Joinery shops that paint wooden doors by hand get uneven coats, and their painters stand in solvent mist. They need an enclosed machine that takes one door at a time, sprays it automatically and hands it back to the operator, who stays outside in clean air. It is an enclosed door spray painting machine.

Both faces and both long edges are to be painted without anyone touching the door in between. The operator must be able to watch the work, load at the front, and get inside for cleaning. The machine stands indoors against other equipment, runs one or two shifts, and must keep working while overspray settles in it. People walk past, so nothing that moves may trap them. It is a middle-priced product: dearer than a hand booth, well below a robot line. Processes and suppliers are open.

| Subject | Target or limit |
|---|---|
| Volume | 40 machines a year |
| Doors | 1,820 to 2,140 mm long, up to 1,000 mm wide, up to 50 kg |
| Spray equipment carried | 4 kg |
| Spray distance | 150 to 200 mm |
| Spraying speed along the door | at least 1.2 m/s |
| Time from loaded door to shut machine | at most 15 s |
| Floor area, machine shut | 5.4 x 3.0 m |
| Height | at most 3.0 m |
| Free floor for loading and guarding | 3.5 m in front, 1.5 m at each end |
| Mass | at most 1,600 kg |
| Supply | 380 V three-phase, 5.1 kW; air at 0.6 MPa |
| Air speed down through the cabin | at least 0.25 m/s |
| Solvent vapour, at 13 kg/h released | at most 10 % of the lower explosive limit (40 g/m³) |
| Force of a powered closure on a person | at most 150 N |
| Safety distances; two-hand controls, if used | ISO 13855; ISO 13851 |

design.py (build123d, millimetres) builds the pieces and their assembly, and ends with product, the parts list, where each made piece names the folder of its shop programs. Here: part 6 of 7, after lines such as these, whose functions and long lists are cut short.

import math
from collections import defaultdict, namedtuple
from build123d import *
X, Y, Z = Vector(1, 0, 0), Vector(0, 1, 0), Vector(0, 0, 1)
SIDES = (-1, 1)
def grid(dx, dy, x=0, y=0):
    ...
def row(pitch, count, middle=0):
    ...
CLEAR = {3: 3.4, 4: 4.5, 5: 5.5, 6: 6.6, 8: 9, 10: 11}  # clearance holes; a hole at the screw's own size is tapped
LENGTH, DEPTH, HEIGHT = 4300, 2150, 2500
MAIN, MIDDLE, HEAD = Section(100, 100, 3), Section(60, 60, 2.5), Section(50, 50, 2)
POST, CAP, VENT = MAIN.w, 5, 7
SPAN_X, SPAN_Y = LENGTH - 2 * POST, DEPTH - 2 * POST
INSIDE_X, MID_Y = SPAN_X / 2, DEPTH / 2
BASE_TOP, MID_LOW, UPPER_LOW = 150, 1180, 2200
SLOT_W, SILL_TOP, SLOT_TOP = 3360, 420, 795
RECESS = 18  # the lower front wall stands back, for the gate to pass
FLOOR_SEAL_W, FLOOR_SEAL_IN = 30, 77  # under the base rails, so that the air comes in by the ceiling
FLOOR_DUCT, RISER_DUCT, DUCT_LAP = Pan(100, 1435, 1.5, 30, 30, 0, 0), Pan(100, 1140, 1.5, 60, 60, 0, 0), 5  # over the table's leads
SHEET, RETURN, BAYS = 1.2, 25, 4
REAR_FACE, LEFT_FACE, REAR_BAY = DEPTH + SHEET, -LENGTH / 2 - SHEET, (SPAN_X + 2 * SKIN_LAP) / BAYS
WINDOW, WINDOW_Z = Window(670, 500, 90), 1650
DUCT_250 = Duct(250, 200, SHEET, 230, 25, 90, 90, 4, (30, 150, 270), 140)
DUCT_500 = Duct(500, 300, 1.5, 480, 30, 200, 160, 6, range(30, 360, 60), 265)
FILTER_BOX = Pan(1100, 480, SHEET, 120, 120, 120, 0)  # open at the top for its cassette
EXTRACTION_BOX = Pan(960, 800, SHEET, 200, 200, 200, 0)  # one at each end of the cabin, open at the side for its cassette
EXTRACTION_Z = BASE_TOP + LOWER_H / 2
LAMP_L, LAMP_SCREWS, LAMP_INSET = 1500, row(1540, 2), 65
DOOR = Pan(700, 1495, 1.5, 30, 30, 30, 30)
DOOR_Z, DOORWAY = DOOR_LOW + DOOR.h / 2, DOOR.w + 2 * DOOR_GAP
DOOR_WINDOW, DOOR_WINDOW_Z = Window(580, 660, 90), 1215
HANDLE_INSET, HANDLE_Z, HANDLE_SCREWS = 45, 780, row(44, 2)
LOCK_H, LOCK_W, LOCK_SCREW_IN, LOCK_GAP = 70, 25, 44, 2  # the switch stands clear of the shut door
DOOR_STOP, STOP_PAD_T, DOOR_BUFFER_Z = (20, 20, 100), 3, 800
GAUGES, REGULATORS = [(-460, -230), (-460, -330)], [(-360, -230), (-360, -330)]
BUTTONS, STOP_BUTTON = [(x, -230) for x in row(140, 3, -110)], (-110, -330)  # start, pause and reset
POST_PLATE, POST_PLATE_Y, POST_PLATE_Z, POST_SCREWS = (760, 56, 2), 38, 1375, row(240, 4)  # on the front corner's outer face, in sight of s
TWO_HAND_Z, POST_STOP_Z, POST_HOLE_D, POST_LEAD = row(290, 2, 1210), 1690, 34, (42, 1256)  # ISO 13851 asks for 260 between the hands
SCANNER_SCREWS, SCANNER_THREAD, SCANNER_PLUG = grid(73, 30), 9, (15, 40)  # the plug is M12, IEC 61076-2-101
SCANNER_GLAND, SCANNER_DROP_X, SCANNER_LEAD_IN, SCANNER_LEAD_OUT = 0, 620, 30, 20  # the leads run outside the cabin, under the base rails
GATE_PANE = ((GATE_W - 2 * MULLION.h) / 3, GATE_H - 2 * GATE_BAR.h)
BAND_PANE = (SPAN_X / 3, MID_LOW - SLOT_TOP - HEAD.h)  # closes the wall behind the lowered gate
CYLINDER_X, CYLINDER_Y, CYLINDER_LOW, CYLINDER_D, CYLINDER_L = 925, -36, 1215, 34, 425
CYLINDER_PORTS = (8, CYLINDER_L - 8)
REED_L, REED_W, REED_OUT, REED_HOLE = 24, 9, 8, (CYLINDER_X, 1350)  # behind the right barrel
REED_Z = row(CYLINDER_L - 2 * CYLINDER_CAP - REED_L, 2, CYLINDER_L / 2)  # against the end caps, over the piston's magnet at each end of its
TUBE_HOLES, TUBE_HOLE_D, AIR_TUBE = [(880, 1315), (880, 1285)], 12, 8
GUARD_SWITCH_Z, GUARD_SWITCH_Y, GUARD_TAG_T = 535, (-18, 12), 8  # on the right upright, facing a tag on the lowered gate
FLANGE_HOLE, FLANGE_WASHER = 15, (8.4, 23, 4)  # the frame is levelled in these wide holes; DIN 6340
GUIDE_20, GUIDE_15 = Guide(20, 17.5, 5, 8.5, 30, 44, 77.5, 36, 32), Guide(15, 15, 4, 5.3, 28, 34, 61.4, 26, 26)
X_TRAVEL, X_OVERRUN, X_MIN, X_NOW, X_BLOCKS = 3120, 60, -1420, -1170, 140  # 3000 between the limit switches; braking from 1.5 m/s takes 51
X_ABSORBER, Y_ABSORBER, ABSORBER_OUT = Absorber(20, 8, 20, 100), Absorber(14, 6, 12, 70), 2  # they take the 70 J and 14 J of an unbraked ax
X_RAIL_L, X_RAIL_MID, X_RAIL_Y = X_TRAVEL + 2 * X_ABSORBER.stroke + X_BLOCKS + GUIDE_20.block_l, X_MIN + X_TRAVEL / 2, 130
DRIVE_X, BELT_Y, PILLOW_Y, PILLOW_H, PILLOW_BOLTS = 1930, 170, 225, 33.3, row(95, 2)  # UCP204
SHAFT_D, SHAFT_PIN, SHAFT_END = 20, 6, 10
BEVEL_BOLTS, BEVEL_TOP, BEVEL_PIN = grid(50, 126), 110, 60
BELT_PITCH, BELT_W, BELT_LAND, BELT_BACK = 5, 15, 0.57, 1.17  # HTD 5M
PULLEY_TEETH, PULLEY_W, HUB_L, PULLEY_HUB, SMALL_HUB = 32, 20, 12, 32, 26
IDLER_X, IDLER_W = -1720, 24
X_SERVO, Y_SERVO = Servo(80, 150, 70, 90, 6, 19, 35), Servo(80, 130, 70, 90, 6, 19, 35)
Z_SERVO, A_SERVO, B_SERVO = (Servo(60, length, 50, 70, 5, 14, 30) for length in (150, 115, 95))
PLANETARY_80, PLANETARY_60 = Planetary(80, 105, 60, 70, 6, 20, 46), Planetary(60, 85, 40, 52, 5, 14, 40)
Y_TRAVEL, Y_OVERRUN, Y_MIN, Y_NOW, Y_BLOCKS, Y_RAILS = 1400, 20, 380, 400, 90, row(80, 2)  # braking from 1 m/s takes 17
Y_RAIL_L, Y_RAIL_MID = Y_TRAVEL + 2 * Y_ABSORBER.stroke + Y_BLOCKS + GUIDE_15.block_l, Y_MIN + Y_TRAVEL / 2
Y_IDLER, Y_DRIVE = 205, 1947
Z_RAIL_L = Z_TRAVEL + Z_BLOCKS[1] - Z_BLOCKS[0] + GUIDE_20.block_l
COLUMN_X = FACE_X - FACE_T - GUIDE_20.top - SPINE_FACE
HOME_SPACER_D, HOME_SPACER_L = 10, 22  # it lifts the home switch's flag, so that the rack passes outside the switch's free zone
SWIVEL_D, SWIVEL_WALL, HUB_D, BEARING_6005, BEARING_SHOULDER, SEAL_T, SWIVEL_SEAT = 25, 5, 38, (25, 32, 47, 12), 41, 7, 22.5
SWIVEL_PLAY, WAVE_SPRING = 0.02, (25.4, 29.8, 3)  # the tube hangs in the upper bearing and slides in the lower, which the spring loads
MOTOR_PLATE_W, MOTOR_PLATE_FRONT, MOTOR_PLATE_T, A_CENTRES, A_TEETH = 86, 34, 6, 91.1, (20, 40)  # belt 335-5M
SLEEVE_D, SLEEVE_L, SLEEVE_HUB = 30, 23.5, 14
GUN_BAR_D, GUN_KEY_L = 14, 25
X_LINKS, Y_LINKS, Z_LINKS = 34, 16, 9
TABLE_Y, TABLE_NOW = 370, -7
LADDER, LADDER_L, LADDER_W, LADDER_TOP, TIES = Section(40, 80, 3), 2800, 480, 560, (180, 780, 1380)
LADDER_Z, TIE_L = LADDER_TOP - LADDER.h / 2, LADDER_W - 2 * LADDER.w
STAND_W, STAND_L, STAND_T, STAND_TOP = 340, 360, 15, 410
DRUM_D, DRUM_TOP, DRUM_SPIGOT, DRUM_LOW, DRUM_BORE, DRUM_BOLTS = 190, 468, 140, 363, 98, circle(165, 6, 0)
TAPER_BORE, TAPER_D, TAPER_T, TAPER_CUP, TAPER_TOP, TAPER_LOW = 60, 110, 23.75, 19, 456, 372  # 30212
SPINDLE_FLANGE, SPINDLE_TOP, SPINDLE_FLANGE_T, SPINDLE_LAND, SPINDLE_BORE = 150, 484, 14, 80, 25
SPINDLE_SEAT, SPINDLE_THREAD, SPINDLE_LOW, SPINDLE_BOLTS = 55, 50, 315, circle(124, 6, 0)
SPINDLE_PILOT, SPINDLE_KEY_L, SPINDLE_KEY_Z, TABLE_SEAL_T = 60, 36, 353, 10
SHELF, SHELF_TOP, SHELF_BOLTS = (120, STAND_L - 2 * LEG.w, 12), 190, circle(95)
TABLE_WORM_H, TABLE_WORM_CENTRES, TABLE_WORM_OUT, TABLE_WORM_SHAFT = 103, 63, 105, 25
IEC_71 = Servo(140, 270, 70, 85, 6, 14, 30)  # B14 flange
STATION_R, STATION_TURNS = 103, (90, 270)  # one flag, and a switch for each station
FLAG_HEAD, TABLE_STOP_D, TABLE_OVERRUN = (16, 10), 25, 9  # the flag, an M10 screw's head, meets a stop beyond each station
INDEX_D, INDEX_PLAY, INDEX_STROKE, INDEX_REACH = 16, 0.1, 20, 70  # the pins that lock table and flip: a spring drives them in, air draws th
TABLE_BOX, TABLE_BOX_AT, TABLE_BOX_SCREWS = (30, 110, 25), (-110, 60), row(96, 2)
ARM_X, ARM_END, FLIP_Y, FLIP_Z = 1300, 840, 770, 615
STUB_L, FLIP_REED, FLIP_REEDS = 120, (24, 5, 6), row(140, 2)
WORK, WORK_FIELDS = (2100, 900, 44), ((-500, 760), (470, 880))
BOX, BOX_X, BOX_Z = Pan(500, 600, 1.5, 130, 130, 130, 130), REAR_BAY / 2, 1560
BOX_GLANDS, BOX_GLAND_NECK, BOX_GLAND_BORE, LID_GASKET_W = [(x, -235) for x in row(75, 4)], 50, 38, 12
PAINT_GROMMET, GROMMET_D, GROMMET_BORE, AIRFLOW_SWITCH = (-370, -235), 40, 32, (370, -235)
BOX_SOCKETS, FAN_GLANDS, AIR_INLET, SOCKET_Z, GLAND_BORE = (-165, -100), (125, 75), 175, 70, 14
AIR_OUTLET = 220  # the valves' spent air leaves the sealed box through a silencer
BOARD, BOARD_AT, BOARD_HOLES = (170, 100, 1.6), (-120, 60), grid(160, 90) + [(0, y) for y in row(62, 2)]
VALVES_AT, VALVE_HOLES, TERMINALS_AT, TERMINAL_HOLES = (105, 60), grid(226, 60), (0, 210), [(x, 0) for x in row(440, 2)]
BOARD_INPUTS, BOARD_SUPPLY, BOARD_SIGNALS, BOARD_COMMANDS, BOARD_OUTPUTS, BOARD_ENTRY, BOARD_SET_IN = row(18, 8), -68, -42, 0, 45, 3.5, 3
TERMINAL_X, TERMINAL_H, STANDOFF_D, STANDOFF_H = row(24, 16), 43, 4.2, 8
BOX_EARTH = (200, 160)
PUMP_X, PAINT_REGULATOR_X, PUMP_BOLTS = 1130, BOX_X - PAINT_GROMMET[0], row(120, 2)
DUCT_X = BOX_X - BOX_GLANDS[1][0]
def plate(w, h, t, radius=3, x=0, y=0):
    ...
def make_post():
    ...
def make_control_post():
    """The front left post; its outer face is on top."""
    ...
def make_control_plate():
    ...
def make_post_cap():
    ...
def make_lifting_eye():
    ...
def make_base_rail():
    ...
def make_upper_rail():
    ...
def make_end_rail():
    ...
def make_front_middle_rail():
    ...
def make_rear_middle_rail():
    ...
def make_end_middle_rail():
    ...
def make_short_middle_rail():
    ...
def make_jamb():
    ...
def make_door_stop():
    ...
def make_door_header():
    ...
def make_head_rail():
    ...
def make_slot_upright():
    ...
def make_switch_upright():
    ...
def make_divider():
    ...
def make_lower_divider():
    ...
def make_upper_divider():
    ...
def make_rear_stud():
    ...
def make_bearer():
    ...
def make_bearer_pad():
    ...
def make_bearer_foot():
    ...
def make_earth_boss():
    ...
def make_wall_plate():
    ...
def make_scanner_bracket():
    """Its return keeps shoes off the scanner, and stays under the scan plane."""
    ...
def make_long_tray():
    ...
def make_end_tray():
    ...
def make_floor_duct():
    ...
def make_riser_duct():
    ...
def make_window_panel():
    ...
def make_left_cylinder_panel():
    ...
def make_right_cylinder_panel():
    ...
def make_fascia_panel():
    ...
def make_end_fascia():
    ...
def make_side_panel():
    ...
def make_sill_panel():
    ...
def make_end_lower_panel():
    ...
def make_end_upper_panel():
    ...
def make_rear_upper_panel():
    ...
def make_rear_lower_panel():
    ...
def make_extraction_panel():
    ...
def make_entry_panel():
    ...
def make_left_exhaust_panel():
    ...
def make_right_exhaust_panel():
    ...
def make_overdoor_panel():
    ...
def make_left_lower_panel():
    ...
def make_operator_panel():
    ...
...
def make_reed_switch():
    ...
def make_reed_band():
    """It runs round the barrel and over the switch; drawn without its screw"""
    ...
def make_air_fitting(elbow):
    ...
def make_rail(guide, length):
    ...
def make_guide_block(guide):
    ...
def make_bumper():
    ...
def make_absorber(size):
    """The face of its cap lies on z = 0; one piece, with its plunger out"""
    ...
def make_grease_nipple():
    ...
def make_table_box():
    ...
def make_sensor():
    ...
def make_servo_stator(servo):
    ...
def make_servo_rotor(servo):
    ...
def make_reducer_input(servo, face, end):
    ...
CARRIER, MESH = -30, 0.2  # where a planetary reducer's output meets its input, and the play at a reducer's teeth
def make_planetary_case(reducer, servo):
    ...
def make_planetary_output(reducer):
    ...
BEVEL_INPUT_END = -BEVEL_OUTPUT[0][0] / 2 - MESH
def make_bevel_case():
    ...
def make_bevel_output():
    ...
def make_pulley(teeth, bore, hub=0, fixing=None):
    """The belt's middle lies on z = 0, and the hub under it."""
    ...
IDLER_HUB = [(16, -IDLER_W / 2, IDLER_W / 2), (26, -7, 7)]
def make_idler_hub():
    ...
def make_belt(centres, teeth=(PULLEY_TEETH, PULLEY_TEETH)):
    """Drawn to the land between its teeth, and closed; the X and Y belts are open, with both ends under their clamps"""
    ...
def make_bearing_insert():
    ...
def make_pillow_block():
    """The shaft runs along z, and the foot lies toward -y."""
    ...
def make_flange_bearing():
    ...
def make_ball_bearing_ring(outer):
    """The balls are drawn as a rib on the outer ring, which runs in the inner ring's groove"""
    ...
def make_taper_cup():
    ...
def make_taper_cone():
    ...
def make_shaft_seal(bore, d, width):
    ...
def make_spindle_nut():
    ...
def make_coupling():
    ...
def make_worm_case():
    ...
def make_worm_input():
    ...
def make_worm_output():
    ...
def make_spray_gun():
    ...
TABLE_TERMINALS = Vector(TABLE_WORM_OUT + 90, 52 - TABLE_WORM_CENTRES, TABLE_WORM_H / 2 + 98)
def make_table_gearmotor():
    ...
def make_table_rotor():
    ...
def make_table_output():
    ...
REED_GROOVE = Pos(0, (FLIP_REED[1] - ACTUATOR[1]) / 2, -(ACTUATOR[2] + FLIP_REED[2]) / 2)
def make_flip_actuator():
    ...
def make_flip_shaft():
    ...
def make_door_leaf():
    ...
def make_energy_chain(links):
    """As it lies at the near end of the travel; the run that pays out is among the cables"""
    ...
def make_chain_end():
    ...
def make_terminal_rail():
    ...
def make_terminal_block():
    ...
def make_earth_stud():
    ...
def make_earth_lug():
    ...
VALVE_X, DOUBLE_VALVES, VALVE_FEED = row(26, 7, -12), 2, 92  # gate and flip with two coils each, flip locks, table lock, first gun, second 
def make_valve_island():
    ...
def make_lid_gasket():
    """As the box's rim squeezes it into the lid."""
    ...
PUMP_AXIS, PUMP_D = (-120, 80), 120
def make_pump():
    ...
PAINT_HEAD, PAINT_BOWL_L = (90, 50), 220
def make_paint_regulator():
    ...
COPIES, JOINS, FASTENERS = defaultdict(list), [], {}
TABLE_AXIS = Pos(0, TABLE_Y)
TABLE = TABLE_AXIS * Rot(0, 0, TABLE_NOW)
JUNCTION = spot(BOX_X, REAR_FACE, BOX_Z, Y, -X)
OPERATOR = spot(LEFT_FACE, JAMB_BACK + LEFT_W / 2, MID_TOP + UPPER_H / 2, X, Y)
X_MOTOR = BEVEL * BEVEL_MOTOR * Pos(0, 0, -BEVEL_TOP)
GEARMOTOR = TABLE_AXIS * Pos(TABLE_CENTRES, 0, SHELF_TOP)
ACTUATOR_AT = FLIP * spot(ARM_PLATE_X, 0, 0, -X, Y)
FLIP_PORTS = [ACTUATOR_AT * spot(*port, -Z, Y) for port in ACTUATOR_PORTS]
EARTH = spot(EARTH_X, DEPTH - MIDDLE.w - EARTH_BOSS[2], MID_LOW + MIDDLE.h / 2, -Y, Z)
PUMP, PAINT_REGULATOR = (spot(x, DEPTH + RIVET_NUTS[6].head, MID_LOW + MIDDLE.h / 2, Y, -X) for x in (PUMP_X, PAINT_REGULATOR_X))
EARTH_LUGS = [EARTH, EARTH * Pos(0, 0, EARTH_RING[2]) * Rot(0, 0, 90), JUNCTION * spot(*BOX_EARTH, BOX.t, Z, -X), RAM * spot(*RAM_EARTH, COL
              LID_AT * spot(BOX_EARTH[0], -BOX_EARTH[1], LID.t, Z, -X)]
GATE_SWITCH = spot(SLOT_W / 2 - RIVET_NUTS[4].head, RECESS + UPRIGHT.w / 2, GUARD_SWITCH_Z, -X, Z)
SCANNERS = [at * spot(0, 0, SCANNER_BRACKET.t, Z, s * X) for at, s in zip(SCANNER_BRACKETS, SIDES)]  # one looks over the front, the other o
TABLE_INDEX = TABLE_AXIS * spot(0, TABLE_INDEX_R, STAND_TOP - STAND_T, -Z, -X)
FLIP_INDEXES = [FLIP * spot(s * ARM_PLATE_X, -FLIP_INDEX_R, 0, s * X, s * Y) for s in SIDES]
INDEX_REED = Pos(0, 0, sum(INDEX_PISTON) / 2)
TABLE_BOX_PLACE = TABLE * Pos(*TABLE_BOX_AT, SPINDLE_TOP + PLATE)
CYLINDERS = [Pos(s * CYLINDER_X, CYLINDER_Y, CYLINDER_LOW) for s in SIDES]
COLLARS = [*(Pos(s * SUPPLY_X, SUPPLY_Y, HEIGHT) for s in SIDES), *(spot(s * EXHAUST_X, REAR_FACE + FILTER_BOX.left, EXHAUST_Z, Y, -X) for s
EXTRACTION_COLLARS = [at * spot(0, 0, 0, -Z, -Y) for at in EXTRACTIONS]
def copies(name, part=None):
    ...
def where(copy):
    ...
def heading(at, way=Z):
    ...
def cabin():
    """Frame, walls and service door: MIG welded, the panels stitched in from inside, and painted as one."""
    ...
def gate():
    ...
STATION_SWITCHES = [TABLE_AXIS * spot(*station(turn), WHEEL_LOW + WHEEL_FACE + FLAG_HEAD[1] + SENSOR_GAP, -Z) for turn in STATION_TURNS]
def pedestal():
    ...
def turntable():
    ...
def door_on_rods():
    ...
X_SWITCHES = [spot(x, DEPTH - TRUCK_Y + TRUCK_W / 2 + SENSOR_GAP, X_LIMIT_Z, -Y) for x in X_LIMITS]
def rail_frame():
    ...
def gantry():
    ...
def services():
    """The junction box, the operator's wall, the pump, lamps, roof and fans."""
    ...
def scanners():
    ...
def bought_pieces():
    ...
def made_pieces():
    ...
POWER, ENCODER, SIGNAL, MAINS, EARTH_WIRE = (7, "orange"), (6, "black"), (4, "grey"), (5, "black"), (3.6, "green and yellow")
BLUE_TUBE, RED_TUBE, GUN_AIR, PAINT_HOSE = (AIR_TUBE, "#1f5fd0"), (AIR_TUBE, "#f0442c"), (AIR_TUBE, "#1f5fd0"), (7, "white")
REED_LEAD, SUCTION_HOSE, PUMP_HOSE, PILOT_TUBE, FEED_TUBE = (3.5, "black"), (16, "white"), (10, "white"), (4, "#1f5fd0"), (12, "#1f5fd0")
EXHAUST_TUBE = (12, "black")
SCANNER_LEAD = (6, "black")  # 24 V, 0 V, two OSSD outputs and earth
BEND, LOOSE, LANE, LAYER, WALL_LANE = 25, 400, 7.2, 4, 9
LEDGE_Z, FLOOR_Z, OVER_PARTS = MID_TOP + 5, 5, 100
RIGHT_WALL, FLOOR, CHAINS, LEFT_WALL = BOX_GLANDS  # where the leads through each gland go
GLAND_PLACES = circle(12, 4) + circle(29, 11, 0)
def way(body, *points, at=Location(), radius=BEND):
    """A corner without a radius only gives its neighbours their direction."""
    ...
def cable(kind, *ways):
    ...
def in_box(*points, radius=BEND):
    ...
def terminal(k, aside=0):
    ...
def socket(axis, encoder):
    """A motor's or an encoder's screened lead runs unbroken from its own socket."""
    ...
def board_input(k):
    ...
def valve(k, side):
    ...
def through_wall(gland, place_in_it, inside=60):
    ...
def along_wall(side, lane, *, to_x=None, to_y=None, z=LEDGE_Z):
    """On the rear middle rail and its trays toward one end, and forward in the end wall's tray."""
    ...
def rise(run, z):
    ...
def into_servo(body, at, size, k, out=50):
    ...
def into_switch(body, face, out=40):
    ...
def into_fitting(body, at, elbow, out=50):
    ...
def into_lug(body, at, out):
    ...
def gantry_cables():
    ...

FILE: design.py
def wall_cables():
    places = {side: list(GLAND_PLACES) for side in SIDES}
    out = lambda side, lane: through_wall(RIGHT_WALL if side > 0 else LEFT_WALL, places[side].pop(), RETURN + 20 + lane * WALL_LANE)
    leads = []
    for k, (side, at) in enumerate(zip(SIDES, CYLINDERS)):
        cx, cy, low = at.position
        for n, (kind, (x, z), fitting) in enumerate(zip((RED_TUBE, BLUE_TUBE), TUBE_HOLES, (f"Throttle elbow-{k + 1}", f"Air fitting-{k + 1}"))):
            lane, x, stand_off = 3 - 2 * k - n, side * x, cy - 30 * (side < 0)
            front = RETURN + 7 + lane * WALL_LANE
            inside = along_wall(1, lane, to_y=front) + way("cabin", (x + 130, front, LEDGE_Z), (x, 80, z))
            loop = [(cx - 105, stand_off, z), (cx - 105, cy, low + CYLINDER_PORTS[0])] if n else [(cx - (130 if side < 0 else 95), stand_off, z + 90)]
            end = into_fitting("cabin", where(fitting), not n)
            leads.append(cable(kind, valve(0, SIDES[n]), out(1, lane), inside, way("cabin", (x, stand_off, z)), way("cabin", *loop, radius=LOOSE), end[n:]))
    for k, (side, z) in enumerate(zip(SIDES, REED_Z)):
        lane, (x, hole_z), behind_barrel = 7 + k / 2, REED_HOLE, CYLINDER_Y + CYLINDER_D / 2 + REED_OUT / 2
        front, hole_z = RETURN + 7 + lane * WALL_LANE, hole_z + side * 1.8
        run = out(1, lane) + along_wall(1, lane, to_y=front) + way("cabin", (x + 50, front, LEDGE_Z), (x, 60, hole_z))
        leads.append(cable(REED_LEAD, terminal(14, 6 * side), run, way("cabin", (x, behind_barrel, hole_z), (x, behind_barrel, CYLINDER_LOW + z - side * REED_L / 2), radius=11)))
    for k, kind in enumerate((POWER, ENCODER)):
        plug = into_servo("cabin", X_MOTOR, X_SERVO, k, 70)
        leads.append(cable(kind, socket(0, k), out(1, 4 + k), rise(along_wall(1, 4 + k, to_y=plug[0].at.Y), plug[0].at.Z), plug))
    for k, (side, face) in enumerate(zip(SIDES, X_SWITCHES)):
        end = into_switch("cabin", face, 26)
        leads.append(cable(SIGNAL, board_input(k), out(side, 6), along_wall(side, 6, to_x=end[0].at.X), way("cabin", (end[0].at.X, end[0].at.Y, LEDGE_Z + 60)), end))
    front, (x, y, z) = RETURN + 7 + 8 * WALL_LANE, (GATE_SWITCH * Pos(LOCK_H / 2, 0, LOCK_W / 2)).position
    drop_x, drop_y = INSIDE_X - 125, RECESS + HEAD.w + 6
    drop = way("cabin", (drop_x, front, LEDGE_Z), (drop_x, front + 36, LEDGE_Z), (drop_x, front + 36, MID_LOW), (drop_x, drop_y, MID_LOW - 60), (drop_x, drop_y, z + 40), (x, drop_y, z + 40), (x, y, z + 40), (x, y, z), radius=15)
    leads.append(cable(SIGNAL, terminal(3), out(1, 8), along_wall(1, 8, to_y=front), drop))
    (y, z), backs = POST_LEAD, 40 - LENGTH / 2
    leads.append(cable((7, "grey"), terminal(2), out(1, 6), along_wall(1, 6, to_y=y, z=z), way("cabin", (backs, y, z), (backs, POST_PLATE_Y, TWO_HAND_Z[0] + 10))))
    leads.append(cable(MAINS, way("cabin", *[(backs - 15, POST_PLATE_Y, z) for z in (TWO_HAND_Z[0] + 10, TWO_HAND_Z[1] - 10)])))
    leads.append(cable(MAINS, way("cabin", *[(backs - 15, POST_PLATE_Y, z) for z in (TWO_HAND_Z[1] + 10, POST_STOP_Z - 10)])))

    lamp_x, lamp_z, rear = LAMP_L / 2, UPPER_LOW - 28, DEPTH - LAMP_INSET
    leads.append(cable(MAINS, terminal(11), out(1, 2), way("cabin", (lamp_x + 70, rear, BOX_Z), (lamp_x + 70, rear, lamp_z), (lamp_x, rear, lamp_z))))
    leads.append(cable(MAINS, way("cabin", *[(x, y, lamp_z) for x, y in ((-lamp_x, rear), (10 - INSIDE_X, rear), (10 - INSIDE_X, LAMP_INSET), (-lamp_x, LAMP_INSET))])))
    back_out = way("cabin", (0, 7, -70), (0, 7, 160), at=JUNCTION * Pos(*PAINT_GROMMET))
    leads.append(cable(BLUE_TUBE, valve(6, 0), out(1, 3), back_out, way("cabin", (0, PUMP_AXIS[0], 160), (0, PUMP_AXIS[0], PUMP_AXIS[1] + 35), at=PUMP)))
    leads.append(cable(SUCTION_HOSE, way("cabin", *[(0, y, PUMP_AXIS[1]) for y in (PUMP_AXIS[0] - PUMP_D / 2 - 21, 30 - PUMP.position.Z)], at=PUMP)))  # hangs in the paint pail
    across, out_of_wall, pail = PUMP_X - PAINT_REGULATOR_X, PUMP_AXIS[1], 30 - PUMP.position.Z
    leads.append(cable(PUMP_HOSE, way("cabin", *[(x, y, out_of_wall) for x, y in ((0, PUMP_AXIS[0] + PUMP_D / 2 + 21), (0, 0), (across - PAINT_HEAD[0] / 2, 0))], at=PUMP, radius=32)))
    leads.append(cable(PAINT_HOSE, way("cabin", *[(x, y, out_of_wall) for x, y in ((across, -PAINT_BOWL_L), (across, -400), (40, -700), (40, pail))], at=PUMP, radius=LOOSE)))  # returns to the pail

    behind = lambda x, y, deep, out=0: way("cabin", *[(x, y, deep + out)] * bool(out), (x, y, deep), at=OPERATOR)
    to_control = lambda lane, end: out(-1, lane) + rise(along_wall(-1, lane, to_y=end[0].at.Y), end[0].at.Z) + end
    jumper = lambda kind, a, b: cable(kind, a[::-1], b)
    switch = way("cabin", *[(LOCK_SCREW_IN - LENGTH / 2, POST + DOORWAY - LOCK_W / 2, HANDLE_Z + LOCK_H / 2 + z) for z in (50, 0)])
    leads.append(cable(MAINS, terminal(14), out(-1, 0), rise(along_wall(-1, 0, to_y=switch[0].at.Y), switch[0].at.Z), switch))
    leads.append(cable(MAINS, terminal(13), to_control(1, behind(*STOP_BUTTON, 60))))
    leads.append(cable(MAINS, board_input(7), to_control(2, behind(*BUTTONS[-1], 50))))
    leads += [jumper(SIGNAL, behind(a[0] + 5, a[1], 50, 30), behind(b[0] - 5, b[1], 50, 30)) for a, b in zip(BUTTONS, BUTTONS[1:])]
    (x, upper), (_, lower) = REGULATORS
    leads.append(cable(BLUE_TUBE, valve(6, -1.5), to_control(3, behind(x + 12, upper + 12, 46))))
    leads.append(jumper(BLUE_TUBE, behind(x + 12, upper - 12, 46, 35), behind(x + 12, lower + 12, 46, 35)))
    for k, ((x, y), gauge) in enumerate(zip(REGULATORS, GAUGES)):
        leads.append(cable(RED_TUBE, valve(3 + 3 * k, 1.5), to_control(4 + k, behind(x - k * 10, y - 10, 46))))
        leads.append(jumper(PILOT_TUBE, behind(x - 14, y + 10, 46, 25), behind(*gauge, 30, 41)))
    return leads


def table_cables():
    def over_floor(k, x, y):
        """Down the riser and along the floor duct, to a place by the pedestal."""
        lane, rear, front = DUCT_X + (k - 4.5) * WALL_LANE, DEPTH - POST - RISER_DUCT.left / 2, TABLE_Y + 150 - 5 * k
        down = through_wall(FLOOR, GLAND_PLACES[-1 - k], REAR_FACE - rear)
        return down + way("cabin", (lane, rear, MID_LOW), (lane, rear, FLOOR_Z), (lane, front, FLOOR_Z), (x, y, FLOOR_Z))

    def up_to(k, end):
        return rise(over_floor(k, end[0].at.X, end[0].at.Y), end[0].at.Z) + end

    def up_spindle(k, x, y):
        return rise(over_floor(k, x, TABLE_Y + y), SHELF_TOP) + way("table", (x, y, LADDER_TOP + 6), at=TABLE_AXIS)

    def index_reed(body, at):
        return way(body, *[(0, (CYLINDER_D + REED_OUT) / 2, z) for z in (70, REED_L / 2)], at=at * INDEX_REED, radius=15)

    def index_port(body, at, side):
        return way(body, *[(side * (CYLINDER_D / 2 + out), 0, 14) for out in (40, 0)], at=at, radius=15)

    def along_arm(side, lane):
        x, y = side * (ARM_X + 5 * lane - 10), (LADDER_W - LADDER.w) / 2 + 10 - 5 * lane
        return way("table", *[(u, v, LADDER_TOP + 2) for u, v in ((side * 300, y), (x, y), (x, FLIP_Y - 290))], at=TABLE)

    def box_port(k):
        return way("table", *[(0, row(16, 5)[k], z) for z in (TABLE_BOX[2], LADDER_TOP - SPINDLE_TOP + 4)], at=TABLE_BOX_PLACE, radius=15)

    encoder = Vector(TABLE_WORM_OUT + IEC_71.length - 40, IEC_71.size / 2 - TABLE_WORM_CENTRES, TABLE_WORM_H / 2)
    leads = [cable(kind, socket(5, k), up_to(8 + k, way("cabin", plug + Y * 60, plug, at=GEARMOTOR))) for k, (kind, plug) in enumerate(((POWER, TABLE_TERMINALS), (ENCODER, encoder)))]
    for k, face in enumerate(STATION_SWITCHES):
        end, x = into_switch("cabin", face, 18), -70 - 10 * k
        outside = way("cabin", (x, TABLE_Y + STAND_L / 2 + 40, FLOOR_Z), (x, TABLE_Y + STAND_L / 2 + 40, end[0].at.Z))
        round_drum = way("cabin", *[(-DRUM_D / 2 - 30, TABLE_Y + s * STATION_R, end[0].at.Z) for s in (1, -1)][:2 * k])
        leads.append(cable(SIGNAL, board_input(5 + k), over_floor(k, x, TABLE_Y + 150), outside, round_drum, end))
    leads.append(cable(REED_LEAD, board_input(3), up_to(2, index_reed("cabin", TABLE_INDEX)[1:])))
    leads.append(cable(PILOT_TUBE, valve(3, 0), up_to(3, index_port("cabin", TABLE_INDEX, -1))))
    for k, (side, kind) in enumerate(zip(SIDES, (BLUE_TUBE, RED_TUBE))):
        gap, under, past = -side * 4.5, LADDER_TOP - LADDER.h - 6, LADDER_L / 2 + 12 + 9 * k
        beam = way("table", (TIES[0] + 60, gap, LADDER_TOP + 6), (TIES[0] + 160, gap - 150, under), (TIES[2] - 260, gap - 150, under), at=TABLE, radius=50)
        loop = way("table", (past, 60 * k - 150, SILL_TOP + 12), (past, LADDER_W / 2 - 40 + 60 * k, LADDER_Z + 25 - 45 * k), at=TABLE, radius=100)
        leads.append(cable(kind, valve(1, side), up_spindle(4 + k, gap, 0), beam, loop, into_fitting("table", FLIP_PORTS[k], True, 70)))
    leads.append(cable(MAINS, terminal(5), up_spindle(6, 0, -7), box_port(0)[::-1]))
    tee = up_spindle(7, 0, 7) + way("table", (0, 100, LADDER_TOP + 6), at=TABLE)
    for k, (side, at) in enumerate(zip(SIDES, FLIP_INDEXES)):
        leads.append(cable(PILOT_TUBE, valve(2, 0) + tee if k else tee[-1:], along_arm(side, 0), index_port("table", at, -side)))
        reed = index_reed("table", at)
        leads.append(cable(REED_LEAD, box_port(4 - k), along_arm(side, 3), way("table", reed[0].at - heading(TABLE, Y) * 50), reed))
        reed = way("table", *[(FLIP_REEDS[k], -FLIP_REED[1] / 2 - up, FLIP_REED[2] / 2) for up in (25, 0)], at=ACTUATOR_AT * REED_GROOVE, radius=15)
        leads.append(cable(REED_LEAD, box_port(2 - k), along_arm(1, 1 + k), way("table", (ARM_X + 10 + 5 * k, FLIP_Y - 220, reed[0].at.Z), at=TABLE), reed))
    return leads


def box_cables():
    (x, y), (valves_x, valves_y), rail_edge = BOARD_AT, VALVES_AT, TERMINALS_AT[1] - 24
    edge, low, floor = y + BOARD[1] / 2 - BOARD_SET_IN, STANDOFF_H + BOARD[2] + BOARD_ENTRY, -BOX.h / 2
    leads = [cable((14, "black"), in_box((k, floor + 32, SOCKET_Z), (k, y + 10, SOCKET_Z), (k, rail_edge - 30, 32), (k, rail_edge, 32), radius=45)) for k in BOX_SOCKETS]
    leads += [cable(kind, in_box((k, rail_edge, 22), (k, rail_edge - 25, 22), (x + u, edge + 25, low), (x + u, edge, low))) for kind, k, u in ((MAINS, -188, BOARD_SUPPLY), ((7, "grey"), -145, BOARD_SIGNALS), ((7, "grey"), -122, BOARD_COMMANDS))]
    solenoid = (valves_x + VALVE_X[0], valves_y + 66, STANDOFF_H + 44)
    leads.append(cable(MAINS, in_box((x + BOARD_OUTPUTS, edge, low), (x + BOARD_OUTPUTS, edge + 45, low), Vector(solenoid) + Y * 30, solenoid)))
    lug = into_lug("cabin", EARTH_LUGS[2], 50)
    leads.append(cable(EARTH_WIRE, terminal(15, -6), in_box((BOX_EARTH[0] - 50, BOX_EARTH[1], OVER_PARTS)), lug))
    leads.append(cable(EARTH_WIRE, terminal(15, 6), in_box((BOX_EARTH[0] - 90, BOX_EARTH[1] + 30, OVER_PARTS + 10)), into_lug("cabin", EARTH_LUGS[4], 50)))
    leads.append(cable(SIGNAL, terminal(13, 6), in_box(*[(AIR_INLET, floor + 22, z) for z in (OVER_PARTS + 10, SOCKET_Z + 9)])))  # the dump valve
    lug = into_lug("cabin", EARTH_LUGS[0], BOX_Z + FLOOR[1] - EARTH.position.Z)
    leads.append(cable(EARTH_WIRE, terminal(15), through_wall(FLOOR, GLAND_PLACES[0], REAR_FACE - lug[0].at.Y), lug))
    feed, port = valves_x + VALVE_FEED, STANDOFF_H + 14
    leads.append(cable(FEED_TUBE, in_box((AIR_INLET, floor + 30, SOCKET_Z), (AIR_INLET, floor + 130, SOCKET_Z), (feed, -70, port), (feed, valves_y - 30, port), radius=45)))
    exhaust = [(feed, valves_y, STANDOFF_H + 26), (feed, valves_y, OVER_PARTS + 10), (AIR_OUTLET, floor + 130, SOCKET_Z), (AIR_OUTLET, floor + NECK_L, SOCKET_Z)]
    leads.append(cable(EXHAUST_TUBE, in_box(*exhaust, radius=45)))

    def out_of_box(gland, u, v):
        return in_box((gland + u, -60, OVER_PARTS), (gland + u, floor + 70, SOCKET_Z + v), (gland + u, floor - 70, SOCKET_Z + v), (gland + u, floor - 120, 12 + v))

    def into_fan(at, duct, hub_z):
        return way("cabin", (0, duct.d / 2 + 50, duct.lead_z), (0, 20, duct.lead_z), (0, 20, hub_z), at=at, radius=20)

    wall, under = REAR_FACE + 5, BOX_Z + floor - 120
    for k, (at, (u, v)) in enumerate(zip(COLLARS, grid(5.2, 5.2))):
        fan = into_fan(at, DUCT_250, DUCT_250.fan_low + DUCT_250.fan_h - 10 * (k < 2))
        x, y, z = fan[0].at
        face, down = REAR_FACE + FILTER_BOX.left + 5, (20 if k < 2 else FILTER_BOX.w / 2 + 10) + 6 * k
        run = [(down, wall, under)]
        run += [(down, wall, HEIGHT + 9), (down, y + 60, HEIGHT + 4), (x, y + 30, HEIGHT + 4)] if k < 2 else [(down, wall, z + 60 - 8 * k), (down, face, z + 60 - 8 * k), (x, face, z + 60 - 8 * k)]
        leads.append(cable(MAINS, terminal(12, (k - 1.5) * 5.2), out_of_box(FAN_GLANDS[0], u, v), way("cabin", *run, radius=15), fan))
    for k, (side, at) in enumerate(zip(SIDES, EXTRACTION_COLLARS)):
        fan = into_fan(at, DUCT_500, DUCT_500.fan_low + DUCT_500.fan_h)
        x, y, z = fan[0].at
        corner, over, beside = -LENGTH / 2 - 12, EXTRACTION_Z + EXTRACTION_BOX.w / 2 + 20, x - EXTRACTION_BOX.h / 2 - 12
        run = [(BOX_X, wall, z - 20), (beside, wall, z - 20), (beside, y, z - 20), (x - 80, y, z + 50), (x, y, z + 50)] if k else [(0, wall + 8, over), (corner, wall + 8, over), (corner, y, over), (x, y, over)]
        leads.append(cable((6, "black"), terminal(k), out_of_box(FAN_GLANDS[1], -3.2 * side, -1.5), way("cabin", *run, radius=20), fan))
    x, y = AIRFLOW_SWITCH
    leads.append(cable(REED_LEAD, terminal(4), out_of_box(FAN_GLANDS[1], 0, 4.2), in_box((x, floor - 120, 30), (x, y - 40, 30))))

    rear, left, behind, beside = DEPTH - SCANNER_LEAD_IN, SCANNER_LEAD_IN - LENGTH / 2, DEPTH + SCANNER_LEAD_OUT, -LENGTH / 2 - SCANNER_LEAD_OUT
    round_post = [(POST - INSIDE_X, rear), (-INSIDE_X, behind), (beside, behind), (beside, DEPTH - POST), (left, DEPTH - 2 * POST)]
    for k, (side, at, run) in enumerate(zip(SIDES, SCANNERS, ([*round_post, (left, 3 * POST)], [(INSIDE_X - 2 * POST, rear)]))):
        x = SCANNER_DROP_X + side * WALL_LANE / 2
        down = way("cabin", (x, behind, MID_LOW), *[(u, v, FLOOR_Z) for u, v in ((x, behind), (x + side * POST, rear), *run)])
        plug = way("cabin", *[(0, 0, -SCANNER_PLUG[1] - out) for out in (60, 0)], at=at)
        leads.append(cable(SCANNER_LEAD, terminal(6 + k), out_of_box(SCANNER_GLAND, 0, 3.2 * side)[:-1], down, plug))
    return leads


def cables():
    return gantry_cables() + wall_cables() + table_cables() + box_cables()


def hinge(name, on, at, axis=Z, **more):
    """A joint named for the body that it moves, about an axis of at."""
    return {"name": name, "type": "hinge", "on": on, "moves": name, "at": list(at.position), "axis": list(heading(at, axis)), **more}


def slide(name, on, moves, at, axis, low, high):
    return {"name": name, "type": "slide", "on": on, "moves": moves, "at": list(at.position), "axis": list(axis), "range": [low, high]}


def couple(follows, drive, ratio, follower, driver, **more):
    return {"follows": follows, "drive": drive, "ratio": ratio, "between": [follower, driver], **more}


def drive(joint, fixed, moving, rated, peak, speed, brake=False, copy=1):
    return {"joint": joint, "by": [f"{fixed}-{copy}", f"{moving}-{copy}"], "rated": rated, "peak": peak, "speed": speed, "brake": brake}


if __name__ == "__main__":
    order = cabin() + gate() + pedestal() + turntable() + door_on_rods() + rail_frame() + gantry() + services() + scanners()
    assembly = Compound(children=[
        *copies("Post", make_post()),  # Post
        *copies("Control post", make_control_post()),  # Control post
        *copies("Post cap", make_post_cap()),  # Post cap
        *copies("Lifting eye", make_lifting_eye()),  # Lifting eye
        *copies("Base rail", make_base_rail()),  # Base rail
        *copies("Upper rail", make_upper_rail()),  # Upper rail
        *copies("End rail", make_end_rail()),  # End rail
        *copies("Front middle rail", make_front_middle_rail()),  # Front middle rail
        *copies("Rear middle rail", make_rear_middle_rail()),  # Rear middle rail
        *copies("End middle rail", make_end_middle_rail()),  # End middle rail
        *copies("Divider", make_divider()),  # Divider
        *copies("Jamb", make_jamb()),  # Jamb
        *copies("Door header", make_door_header()),  # Door header
        *copies("Short middle rail", make_short_middle_rail()),  # Short middle rail
        *copies("Head rail", make_head_rail()),  # Head rail
        *copies("Slot upright", make_slot_upright()),  # Slot upright
        *copies("Switch upright", make_switch_upright()),  # Switch upright
        *copies("Rivet nut M5", make_rivet_nut(5)),  # Rivet nut M5
        *copies("Rivet nut M6", make_rivet_nut(6)),  # Rivet nut M6
        *copies("Rivet nut M4", make_rivet_nut(4)),  # Rivet nut M4
        *copies("Earth boss", make_earth_boss()),  # Earth boss
        *copies("Rear stud", make_rear_stud()),  # Rear stud
        *copies("Lower divider", make_lower_divider()),  # Lower divider
        *copies("Upper divider", make_upper_divider()),  # Upper divider
        *copies("Bearer", make_bearer()),  # Bearer
        *copies("Bearer foot", make_bearer_foot()),  # Bearer foot
        *copies("Bearer pad", make_bearer_pad()),  # Bearer pad
        *copies("Wall plate", make_wall_plate()),  # Wall plate
        *copies("Cylinder bracket", make_cylinder_bracket()),  # Cylinder bracket
        *copies("Scanner bracket", make_scanner_bracket()),  # Scanner bracket
        *copies("Door stop", make_door_stop()),  # Door stop
        *copies("Long tray", make_long_tray()),  # Long tray
        *copies("End tray", make_end_tray()),  # End tray
        *copies("Floor duct", make_floor_duct()),  # Floor duct
        *copies("Riser duct", make_riser_duct()),  # Riser duct
        *copies("Window panel", make_window_panel()),  # Window panel
        *copies("Left cylinder panel", make_left_cylinder_panel()),  # Left cylinder panel
        *copies("Right cylinder panel", make_right_cylinder_panel()),  # Right cylinder panel
        *copies("Sill panel", make_sill_panel()),  # Sill panel
        *copies("Side panel", make_side_panel()),  # Side panel
        *copies("Guide strip", make_guide_strip()),  # Guide strip
        *copies("Rear upper panel", make_rear_upper_panel()),  # Rear upper panel
        *copies("Entry panel", make_entry_panel()),  # Entry panel
        *copies("Rear lower panel", make_rear_lower_panel()),  # Rear lower panel
        *copies("Left exhaust panel", make_left_exhaust_panel()),  # Left exhaust panel
        *copies("Right exhaust panel", make_right_exhaust_panel()),  # Right exhaust panel
        *copies("Extraction panel", make_extraction_panel()),  # Extraction panel
        *copies("Filter box", make_filter_box()),  # Filter box
        *copies("Collar", make_collar()),  # Collar
        *copies("Fascia panel", make_fascia_panel()),  # Fascia panel
        *copies("End fascia", make_end_fascia()),  # End fascia
        *copies("End lower panel", make_end_lower_panel()),  # End lower panel
        *copies("End upper panel", make_end_upper_panel()),  # End upper panel
        *copies("Overdoor panel", make_overdoor_panel()),  # Overdoor panel
        *copies("Left lower panel", make_left_lower_panel()),  # Left lower panel
        *copies("Operator panel", make_operator_panel()),  # Operator panel
        *copies("Extraction box", make_extraction_box()),  # Extraction box
        *copies("Extraction collar", make_extraction_collar()),  # Extraction collar
        *copies("Hinge pin half", make_hinge_half(False)),  # Hinge pin half
        *copies("Hinge socket half", make_hinge_half(True)),  # Hinge socket half
        *copies("Service door", make_service_door()),  # Service door
        *copies("Window gasket", make_window_gasket(WINDOW, SHEET)),  # Window gasket
        *copies("Window glass", make_window_glass(WINDOW, SHEET)),  # Window glass
        *copies("Door gasket", make_window_gasket(DOOR_WINDOW, DOOR.t)),  # Door gasket
        *copies("Door glass", make_window_glass(DOOR_WINDOW, DOOR.t)),  # Door glass
        *copies("Door handle", make_door_handle()),  # Door handle
        *copies("Door magnet", make_door_magnet()),  # Door magnet
        *copies("Door switch", make_door_switch()),  # Door switch
        *copies("Stop pad", slab(*DOOR_STOP[1:], STOP_PAD_T)),  # Stop pad
        *copies("Gate switch", make_gate_switch()),  # Gate switch
        *copies("Post grommet", make_grommet(TUBE_HOLE_D, AIR_TUBE, MAIN.wall)),  # Post grommet
        *copies("Control plate", make_control_plate()),  # Control plate
        *copies("Two-hand button", make_two_hand_button()),  # Two-hand button
        *copies("Long floor seal", slab(SPAN_X, FLOOR_SEAL_W, BASE_TOP - POST)),  # Long floor seal
        *copies("End floor seal", slab(SPAN_Y, FLOOR_SEAL_W, BASE_TOP - POST)),  # End floor seal
        *copies("Band edging", make_edging(*BAND_PANE)),  # Band edging
        *copies("Band pane", make_pane(*BAND_PANE)),  # Band pane
        *copies("Tube grommet", make_grommet(TUBE_HOLE_D, AIR_TUBE, SHEET)),  # Tube grommet
        *copies("Cylinder barrel", make_cylinder_barrel()),  # Cylinder barrel
        *copies("Cylinder rod", make_cylinder_rod()),  # Cylinder rod
        *copies("Lock nut M24", make_lock_nut(24)),  # Lock nut M24
        *copies("Air fitting", make_air_fitting(False)),  # Air fitting
        *copies("Throttle elbow", make_air_fitting(True)),  # Throttle elbow
        *copies("Reed switch", make_reed_switch()),  # Reed switch
        *copies("Reed band", make_reed_band()),  # Reed band
        *copies("Gate bar", make_gate_bar()),  # Gate bar
        *copies("Gate mullion", make_gate_mullion()),  # Gate mullion
        *copies("Gate stile", make_gate_stile()),  # Gate stile
        *copies("Gate lug", make_gate_lug()),  # Gate lug
        *copies("Gate edging", make_edging(*GATE_PANE)),  # Gate edging
        *copies("Gate pane", make_pane(*GATE_PANE)),  # Gate pane
        *copies("Gate tag", plate(LOCK_W, LOCK_H, GUARD_TAG_T)),  # Gate tag
        *copies("Gate shoe", make_gate_shoe()),  # Gate shoe
        *copies("Gate stop", make_gate_stop()),  # Gate stop
        *copies("Pedestal top", make_pedestal_top()),  # Pedestal top
        *copies("Pedestal leg", make_pedestal_leg()),  # Pedestal leg
        *copies("Pedestal sole", make_pedestal_sole()),  # Pedestal sole
        *copies("Pedestal shelf", make_pedestal_shelf()),  # Pedestal shelf
        *copies("Table stop", make_table_stop()),  # Table stop
        *copies("Gear cover", make_gear_cover()),  # Gear cover
        *copies("Bearing drum", make_bearing_drum()),  # Bearing drum
        *copies("Table spindle", make_table_spindle()),  # Table spindle
        *copies("Taper cup", make_taper_cup()),  # Taper cup
        *copies("Taper cone", make_taper_cone()),  # Taper cone
        *copies("Table seal", make_shaft_seal(SPINDLE_LAND, TAPER_D, TABLE_SEAL_T)),  # Table seal
        *copies("Spindle key", make_key(SPINDLE_SEAT, SPINDLE_KEY_L)),  # Spindle key
        *copies("Proximity switch", make_sensor()),  # Proximity switch
        *copies("Flag spacer", ring(CLEAR[4], HOME_SPACER_D, 0, HOME_SPACER_L)),  # Flag spacer
        *copies("Lock nut M12", make_lock_nut(12)),  # Lock nut M12
        *copies("Table wheel", make_table_wheel()),  # Table wheel
        *copies("Spindle nut", make_spindle_nut()),  # Spindle nut
        *copies("Grease nipple", make_grease_nipple()),  # Grease nipple
        *copies("Index barrel", make_index_barrel()),  # Index barrel
        *copies("Index pin", make_index_pin()),  # Index pin
        *copies("Table gearmotor", make_table_gearmotor()),  # Table gearmotor

        *copies("Table rotor", make_table_rotor()),  # Table rotor
        *copies("Table output", make_table_output()),  # Table output
        *copies("Table pinion", make_table_pinion()),  # Table pinion
        *copies("Front ladder rail", make_front_ladder_rail()),  # Front ladder rail
        *copies("Rear ladder rail", make_rear_ladder_rail()),  # Rear ladder rail
        *copies("Ladder tie", make_ladder_tie()),  # Ladder tie
        *copies("Hub plate", make_hub_plate()),  # Hub plate
        *copies("Index boss", make_index_boss()),  # Index boss
        *copies("Table box", make_table_box()),  # Table box
        *copies("Crush tube", make_crush_tube()),  # Crush tube
        *copies("Arm flange", make_arm_flange()),  # Arm flange
        *copies("Arm", make_arm()),  # Arm
        *copies("Arm plate", make_arm_plate()),  # Arm plate
        *copies("Crossbar", make_crossbar()),  # Crossbar
        *copies("Idler stub", make_idler_stub()),  # Idler stub
        *copies("Flange bearing", make_flange_bearing()),  # Flange bearing
        *copies("Flange bearing insert", make_bearing_insert()),  # Flange bearing insert
        *copies("Flip shaft", make_flip_shaft()),  # Flip shaft
        *copies("Flip actuator", make_flip_actuator()),  # Flip actuator
        *copies("Flip reed", slab(*FLIP_REED)),  # Flip reed
        *copies("Door leaf", make_door_leaf()),  # Door leaf
        *copies("Holding rod", make_holding_rod()),  # Holding rod
        *copies("Star knob", make_star_knob()),  # Star knob
        *copies("Front rail beam", make_front_rail_beam()),  # Front rail beam
        *copies("Rear rail beam", make_rear_rail_beam()),  # Rear rail beam
        *copies("Drive beam", make_drive_beam()),  # Drive beam
        *copies("Bearing pad", make_bearing_pad()),  # Bearing pad
        *copies("Rail seat", make_rail_seat()),  # Rail seat
        *copies("Beam flange", make_beam_flange()),  # Beam flange
        *copies("Gusset", make_gusset()),  # Gusset
        *copies("Beam shim", make_beam_shim()),  # Beam shim
        *copies("Flange washer", washer(*FLANGE_WASHER)),  # Flange washer
        *copies("Stop plate", make_stop_plate()),  # Stop plate
        *copies("X absorber", make_absorber(X_ABSORBER)),  # X absorber
        *copies("Lock nut M20", make_lock_nut(20)),  # Lock nut M20
        *copies("X rail", make_rail(GUIDE_20, X_RAIL_L)),  # X rail
        *copies("X block", make_guide_block(GUIDE_20)),  # X block
        *copies("Bumper", make_bumper()),  # Bumper
        *copies("Idler bracket", make_idler_bracket()),  # Idler bracket
        *copies("Idler pulley", make_pulley(PULLEY_TEETH, IDLER_HUB[0][0] + 0.1)),  # Idler pulley
        *copies("Idler hub", make_idler_hub()),  # Idler hub
        *copies("Jack block", make_jack_block()),  # Jack block
        *copies("Sensor bracket", make_sensor_bracket()),  # Sensor bracket
        *copies("Limit switch", make_sensor()),  # Limit switch
        *copies("X trough", make_x_trough()),  # X trough
        *copies("Clinch nut", make_clinch_nut()),  # Clinch nut
        *copies("X chain", make_energy_chain(X_LINKS)),  # X chain
        *copies("Bevel output", make_bevel_output()),  # Bevel output
        *copies("Bevel input", make_reducer_input(X_SERVO, -BEVEL_TOP, BEVEL_INPUT_END)),  # Bevel input
        *copies("Bevel case", make_bevel_case()),  # Bevel case
        *copies("X stator", make_servo_stator(X_SERVO)),  # X stator
        *copies("X rotor", make_servo_rotor(X_SERVO)),  # X rotor
        *copies("Pillow block", make_pillow_block()),  # Pillow block
        *copies("Pillow block insert", make_bearing_insert()),  # Pillow block insert
        *copies("Cross shaft", make_cross_shaft()),  # Cross shaft
        *copies("X pulley", make_pulley(PULLEY_TEETH, SHAFT_D, PULLEY_HUB, "pin")),  # X pulley
        *copies("Rail guard", make_rail_guard()),  # Rail guard
        *copies("Notched rail guard", make_notched_rail_guard()),  # Notched rail guard
        *copies("Guard stay", make_guard_stay()),  # Guard stay
        *copies("Bridge", make_bridge()),  # Bridge
        *copies("Y rail", make_rail(GUIDE_15, Y_RAIL_L)),  # Y rail
        *copies("Y block", make_guide_block(GUIDE_15)),  # Y block
        *copies("Planetary 80 case", make_planetary_case(PLANETARY_80, Y_SERVO)),  # Planetary 80 case
        *copies("Planetary 80 input", make_reducer_input(Y_SERVO, -PLANETARY_80.length, CARRIER - MESH)),  # Planetary 80 input
        *copies("Planetary 80 output", make_planetary_output(PLANETARY_80)),  # Planetary 80 output
        *copies("Y drive mount", make_y_drive_mount()),  # Y drive mount
        *copies("Y pulley", make_pulley(PULLEY_TEETH, PLANETARY_80.shaft, PULLEY_HUB, "key")),  # Y pulley
        *copies("Y stator", make_servo_stator(Y_SERVO)),  # Y stator
        *copies("Y rotor", make_servo_rotor(Y_SERVO)),  # Y rotor
        *copies("Stop block", make_stop_block()),  # Stop block
        *copies("Y absorber", make_absorber(Y_ABSORBER)),  # Y absorber
        *copies("Lock nut M14", make_lock_nut(14)),  # Lock nut M14
        *copies("Limit cam", make_limit_cam()),  # Limit cam
        *copies("Y trough", make_y_trough()),  # Y trough
        *copies("Y chain", make_energy_chain(Y_LINKS)),  # Y chain
        *copies("Chain end", make_chain_end()),  # Chain end
        *copies("Carriage deck", make_carriage_deck()),  # Carriage deck
        *copies("Carriage shield", make_carriage_shield()),  # Carriage shield
        *copies("Chain keeper", make_chain_keeper()),  # Chain keeper
        *copies("Belt riser", make_belt_riser()),  # Belt riser
        *copies("Y belt", make_belt(Y_DRIVE - Y_IDLER)),  # Y belt
        *copies("Belt clamp", make_belt_clamp()),  # Belt clamp
        *copies("Planetary 60 case", make_planetary_case(PLANETARY_60, Z_SERVO)),  # Planetary 60 case
        *copies("Planetary 60 input", make_reducer_input(Z_SERVO, -PLANETARY_60.length, CARRIER - MESH)),  # Planetary 60 input
        *copies("Planetary 60 output", make_planetary_output(PLANETARY_60)),  # Planetary 60 output
        *copies("Lift plate", make_lift_plate()),  # Lift plate
        *copies("Z stator", make_servo_stator(Z_SERVO)),  # Z stator
        *copies("Z rotor", make_servo_rotor(Z_SERVO)),  # Z rotor
        *copies("Lift pinion", make_lift_pinion()),  # Lift pinion
        *copies("Column block", make_column_block()),  # Column block
        *copies("Swivel bearing outer ring", make_ball_bearing_ring(True)),  # Swivel bearing outer ring
        *copies("Swivel bearing inner ring", make_ball_bearing_ring(False)),  # Swivel bearing inner ring
        *copies("Swivel seal", make_shaft_seal(SLEEVE_D, BEARING_6005[2], SEAL_T)),  # Swivel seal
        *copies("Swivel tube", make_swivel_tube()),  # Swivel tube
        *copies("Column tube", make_column_tube()),  # Column tube
        *copies("Spine", make_spine()),  # Spine
        *copies("Z rail", make_rail(GUIDE_20, Z_RAIL_L)),  # Z rail
        *copies("Z block", make_guide_block(GUIDE_20)),  # Z block
        *copies("Rack", make_rack()),  # Rack
        *copies("Seal sleeve", make_seal_sleeve()),  # Seal sleeve
        *copies("Wave spring", washer(*WAVE_SPRING)),  # Wave spring
        *copies("Swivel motor plate", make_swivel_motor_plate()),  # Swivel motor plate
        *copies("A stator", make_servo_stator(A_SERVO)),  # A stator
        *copies("A rotor", make_servo_rotor(A_SERVO)),  # A rotor
        *copies("Earth lug", make_earth_lug()),  # Earth lug
        *copies("A pulley", make_pulley(A_TEETH[0], PLANETARY_60.shaft, SMALL_HUB, "key")),  # A pulley
        *copies("Swivel pulley", make_pulley(A_TEETH[1], HUB_BORE, HUB_D, "screws")),  # Swivel pulley
        *copies("A belt", make_belt(A_CENTRES, A_TEETH)),  # A belt
        *copies("Motor bell", make_motor_bell()),  # Motor bell
        *copies("Gun bar", make_gun_bar()),  # Gun bar
        *copies("Tilt rod", make_tilt_rod()),  # Tilt rod
        *copies("Coupling", make_coupling()),  # Coupling
        *copies("Wrist flange", make_wrist_flange()),  # Wrist flange
        *copies("Worm case", make_worm_case()),  # Worm case
        *copies("Worm input", make_worm_input()),  # Worm input
        *copies("Worm output", make_worm_output()),  # Worm output
        *copies("B stator", make_servo_stator(B_SERVO)),  # B stator
        *copies("B rotor", make_servo_rotor(B_SERVO)),  # B rotor
        *copies("Gun key", make_key(GUN_BAR_D, GUN_KEY_L)),  # Gun key
        *copies("Gun clamp", make_gun_clamp()),  # Gun clamp
        *copies("Spray gun", make_spray_gun()),  # Spray gun
        *copies("Z chain arm", make_z_chain_arm()),  # Z chain arm
        *copies("Cheek", make_cheek()),  # Cheek
        *copies("Z chain foot", make_z_chain_foot()),  # Z chain foot
        *copies("Z chain", make_energy_chain(Z_LINKS)),  # Z chain
        *copies("Truck", make_truck()),  # Truck
        *copies("X belt", make_belt(DRIVE_X - IDLER_X)),  # X belt
        *copies("Junction box", make_junction_box()),  # Junction box
        *copies("Standoff", ring(3, STANDOFF_D, 0, STANDOFF_H)),  # Standoff
        *copies("Earth stud", make_earth_stud()),  # Earth stud
        *copies("Interface board", make_interface_board()),  # Interface board
        *copies("Valve island", make_valve_island()),  # Valve island
        *copies("Terminal rail", make_terminal_rail()),  # Terminal rail
        *copies("Terminal block", make_terminal_block()),  # Terminal block
        *copies("Fuse block", make_terminal_block()),  # Fuse block
        *copies("Earth block", make_terminal_block()),  # Earth block
        *copies("Lock nut M40", make_lock_nut(40)),  # Lock nut M40
        *copies("Power socket", make_control("Power socket")),  # Power socket
        *copies("Signal socket", make_control("Signal socket")),  # Signal socket
        *copies("Motor socket", make_control("Motor socket")),  # Motor socket
        *copies("Encoder socket", make_control("Encoder socket")),  # Encoder socket
        *copies("Lock nut M22", make_lock_nut(22)),  # Lock nut M22
        *copies("Fan gland", make_control("Fan gland", GLAND_BORE)),  # Fan gland
        *copies("Air inlet", make_control("Air inlet")),  # Air inlet
        *copies("Exhaust silencer", make_control("Exhaust silencer")),  # Exhaust silencer
        *copies("Box gland", make_control("Box gland", BOX_GLAND_BORE)),  # Box gland
        *copies("Lock nut M50", make_lock_nut(50)),  # Lock nut M50
        *copies("Airflow switch", make_control("Airflow switch")),  # Airflow switch
        *copies("Paint grommet", make_grommet(GROMMET_D, GROMMET_BORE, SHEET)),  # Paint grommet
        *copies("Junction lid", make_junction_lid()),  # Junction lid
        *copies("Lid gasket", make_lid_gasket()),  # Lid gasket
        *copies("Paint pump", make_pump()),  # Paint pump
        *copies("Paint regulator", make_paint_regulator()),  # Paint regulator
        *copies("Gauge", make_control("Gauge")),  # Gauge
        *copies("Push button", make_control("Push button")),  # Push button
        *copies("Stop button", make_control("Stop button")),  # Stop button
        *copies("Regulator", make_regulator()),  # Regulator
        *copies("Lock nut M30", make_lock_nut(30)),  # Lock nut M30
        *copies("Lamp", make_lamp()),  # Lamp
        *copies("Roof panel", make_roof_panel()),  # Roof panel
        *copies("Roof rib", make_roof_rib()),  # Roof rib
        *copies("Left supply panel", make_left_supply_panel()),  # Left supply panel
        *copies("Supply filter", make_supply_filter()),  # Supply filter
        *copies("Right supply panel", make_right_supply_panel()),  # Right supply panel
        *copies("Exhaust filter", make_paint_stop(FILTER_BOX)),  # Exhaust filter
        *copies("Roof filter", make_roof_filter()),  # Roof filter
        *copies("Extraction filter", make_paint_stop(EXTRACTION_BOX)),  # Extraction filter
        *copies("Fan", make_fan(DUCT_250)),  # Fan
        *copies("Extraction fan", make_fan(DUCT_500)),  # Extraction fan
        *copies("Collar grommet", make_grommet(TUBE_HOLE_D, AIR_TUBE, DUCT_500.t)),  # Collar grommet
        *copies("Safety scanner", make_safety_scanner()),  # Safety scanner
        *copies("Button screw M4x8"),  # Button screw M4x8
        *copies("Button screw M5x6"),  # Button screw M5x6
        *copies("Button screw M5x8"),  # Button screw M5x8
        *copies("Button screw M5x10"),  # Button screw M5x10
        *copies("Button screw M5x16"),  # Button screw M5x16
        *copies("Button screw M6x8"),  # Button screw M6x8
        *copies("Button screw M6x12"),  # Button screw M6x12
        *copies("Cap screw M3x6"),  # Cap screw M3x6
        *copies("Cap screw M3x8"),  # Cap screw M3x8
        *copies("Cap screw M4x14"),  # Cap screw M4x14
        *copies("Cap screw M4x16"),  # Cap screw M4x16
        *copies("Cap screw M4x25"),  # Cap screw M4x25
        *copies("Cap screw M4x30"),  # Cap screw M4x30
        *copies("Cap screw M4x35"),  # Cap screw M4x35
        *copies("Cap screw M4x40"),  # Cap screw M4x40
        *copies("Cap screw M4x45"),  # Cap screw M4x45
        *copies("Cap screw M5x12"),  # Cap screw M5x12
        *copies("Cap screw M5x16"),  # Cap screw M5x16
        *copies("Cap screw M5x18"),  # Cap screw M5x18
        *copies("Cap screw M5x20"),  # Cap screw M5x20
        *copies("Cap screw M5x25"),  # Cap screw M5x25
        *copies("Cap screw M5x30"),  # Cap screw M5x30
        *copies("Cap screw M5x45"),  # Cap screw M5x45
        *copies("Cap screw M5x50"),  # Cap screw M5x50
        *copies("Cap screw M6x8"),  # Cap screw M6x8
        *copies("Cap screw M6x10"),  # Cap screw M6x10
        *copies("Cap screw M6x16"),  # Cap screw M6x16
        *copies("Cap screw M6x20"),  # Cap screw M6x20
        *copies("Cap screw M6x22"),  # Cap screw M6x22
        *copies("Cap screw M6x25"),  # Cap screw M6x25
        *copies("Cap screw M6x30"),  # Cap screw M6x30
        *copies("Cap screw M6x75"),  # Cap screw M6x75
        *copies("Cap screw M8x25"),  # Cap screw M8x25
        *copies("Cap screw M8x30"),  # Cap screw M8x30
        *copies("Cap screw M10x16"),  # Cap screw M10x16
        *copies("Cap screw M10x20"),  # Cap screw M10x20
        *copies("Cap screw M10x25"),  # Cap screw M10x25
        *copies("Cap screw M10x35"),  # Cap screw M10x35
        *copies("Cap screw M10x40"),  # Cap screw M10x40
        *copies("Cap screw M10x45"),  # Cap screw M10x45
        *copies("Cap screw M10x60"),  # Cap screw M10x60
        *copies("Countersunk screw M5x12"),  # Countersunk screw M5x12
        *copies("Countersunk screw M6x25"),  # Countersunk screw M6x25
        *copies("Locking nut M10"),  # Locking nut M10
        *copies("Nut M6"),  # Nut M6
        *copies("Pin 6x32"),  # Pin 6x32
        *copies("Pin 8x50"),  # Pin 8x50
        *copies("Set screw M5x6"),  # Set screw M5x6
        *copies("Set screw M6x5"),  # Set screw M6x5
        *copies("Set screw M6x10"),  # Set screw M6x10
        *copies("Set screw M6x35"),  # Set screw M6x35
        *copies("Tapping screw 4.2x9.5"),  # Tapping screw 4.2x9.5
        *copies("Thin nut M10x1.25"),  # Thin nut M10x1.25
        *copies("Washer M5"),  # Washer M5
        *copies("Washer M8"),  # Washer M8
    ])

    bodies = {"cabin": []}
    for piece, places in COPIES.items():
        for number, (body, _) in enumerate(places, 1):
            bodies.setdefault(body, []).append(f"{piece}-{number}")
    x_range, y_range, belt_turn = (X_MIN - X_NOW, X_MIN + X_TRAVEL - X_NOW), (Y_MIN - Y_NOW, Y_MIN + Y_TRAVEL - Y_NOW), 360 / (PULLEY_TEETH * BELT_PITCH)
    table_range, locks = (-TABLE_OVERRUN - TABLE_NOW, 180 + TABLE_OVERRUN - TABLE_NOW), ("table lock", "idler lock", "driven lock")
    sweep_start, sweep_end = (x - X_NOW - COLUMN_X for x in row(WORK[0] + 100, 2))  # the guns run out past both ends of the door
    unlocked, locked = dict.fromkeys(locks[1:], INDEX_STROKE), dict.fromkeys(locks[1:], 0)
    product = {
        "name": "Enclosed door spraying machine",
        "yearly": 40,
        "pieces": {**made_pieces(), **bought_pieces()},
        "bodies": bodies,
        "joins": JOINS,
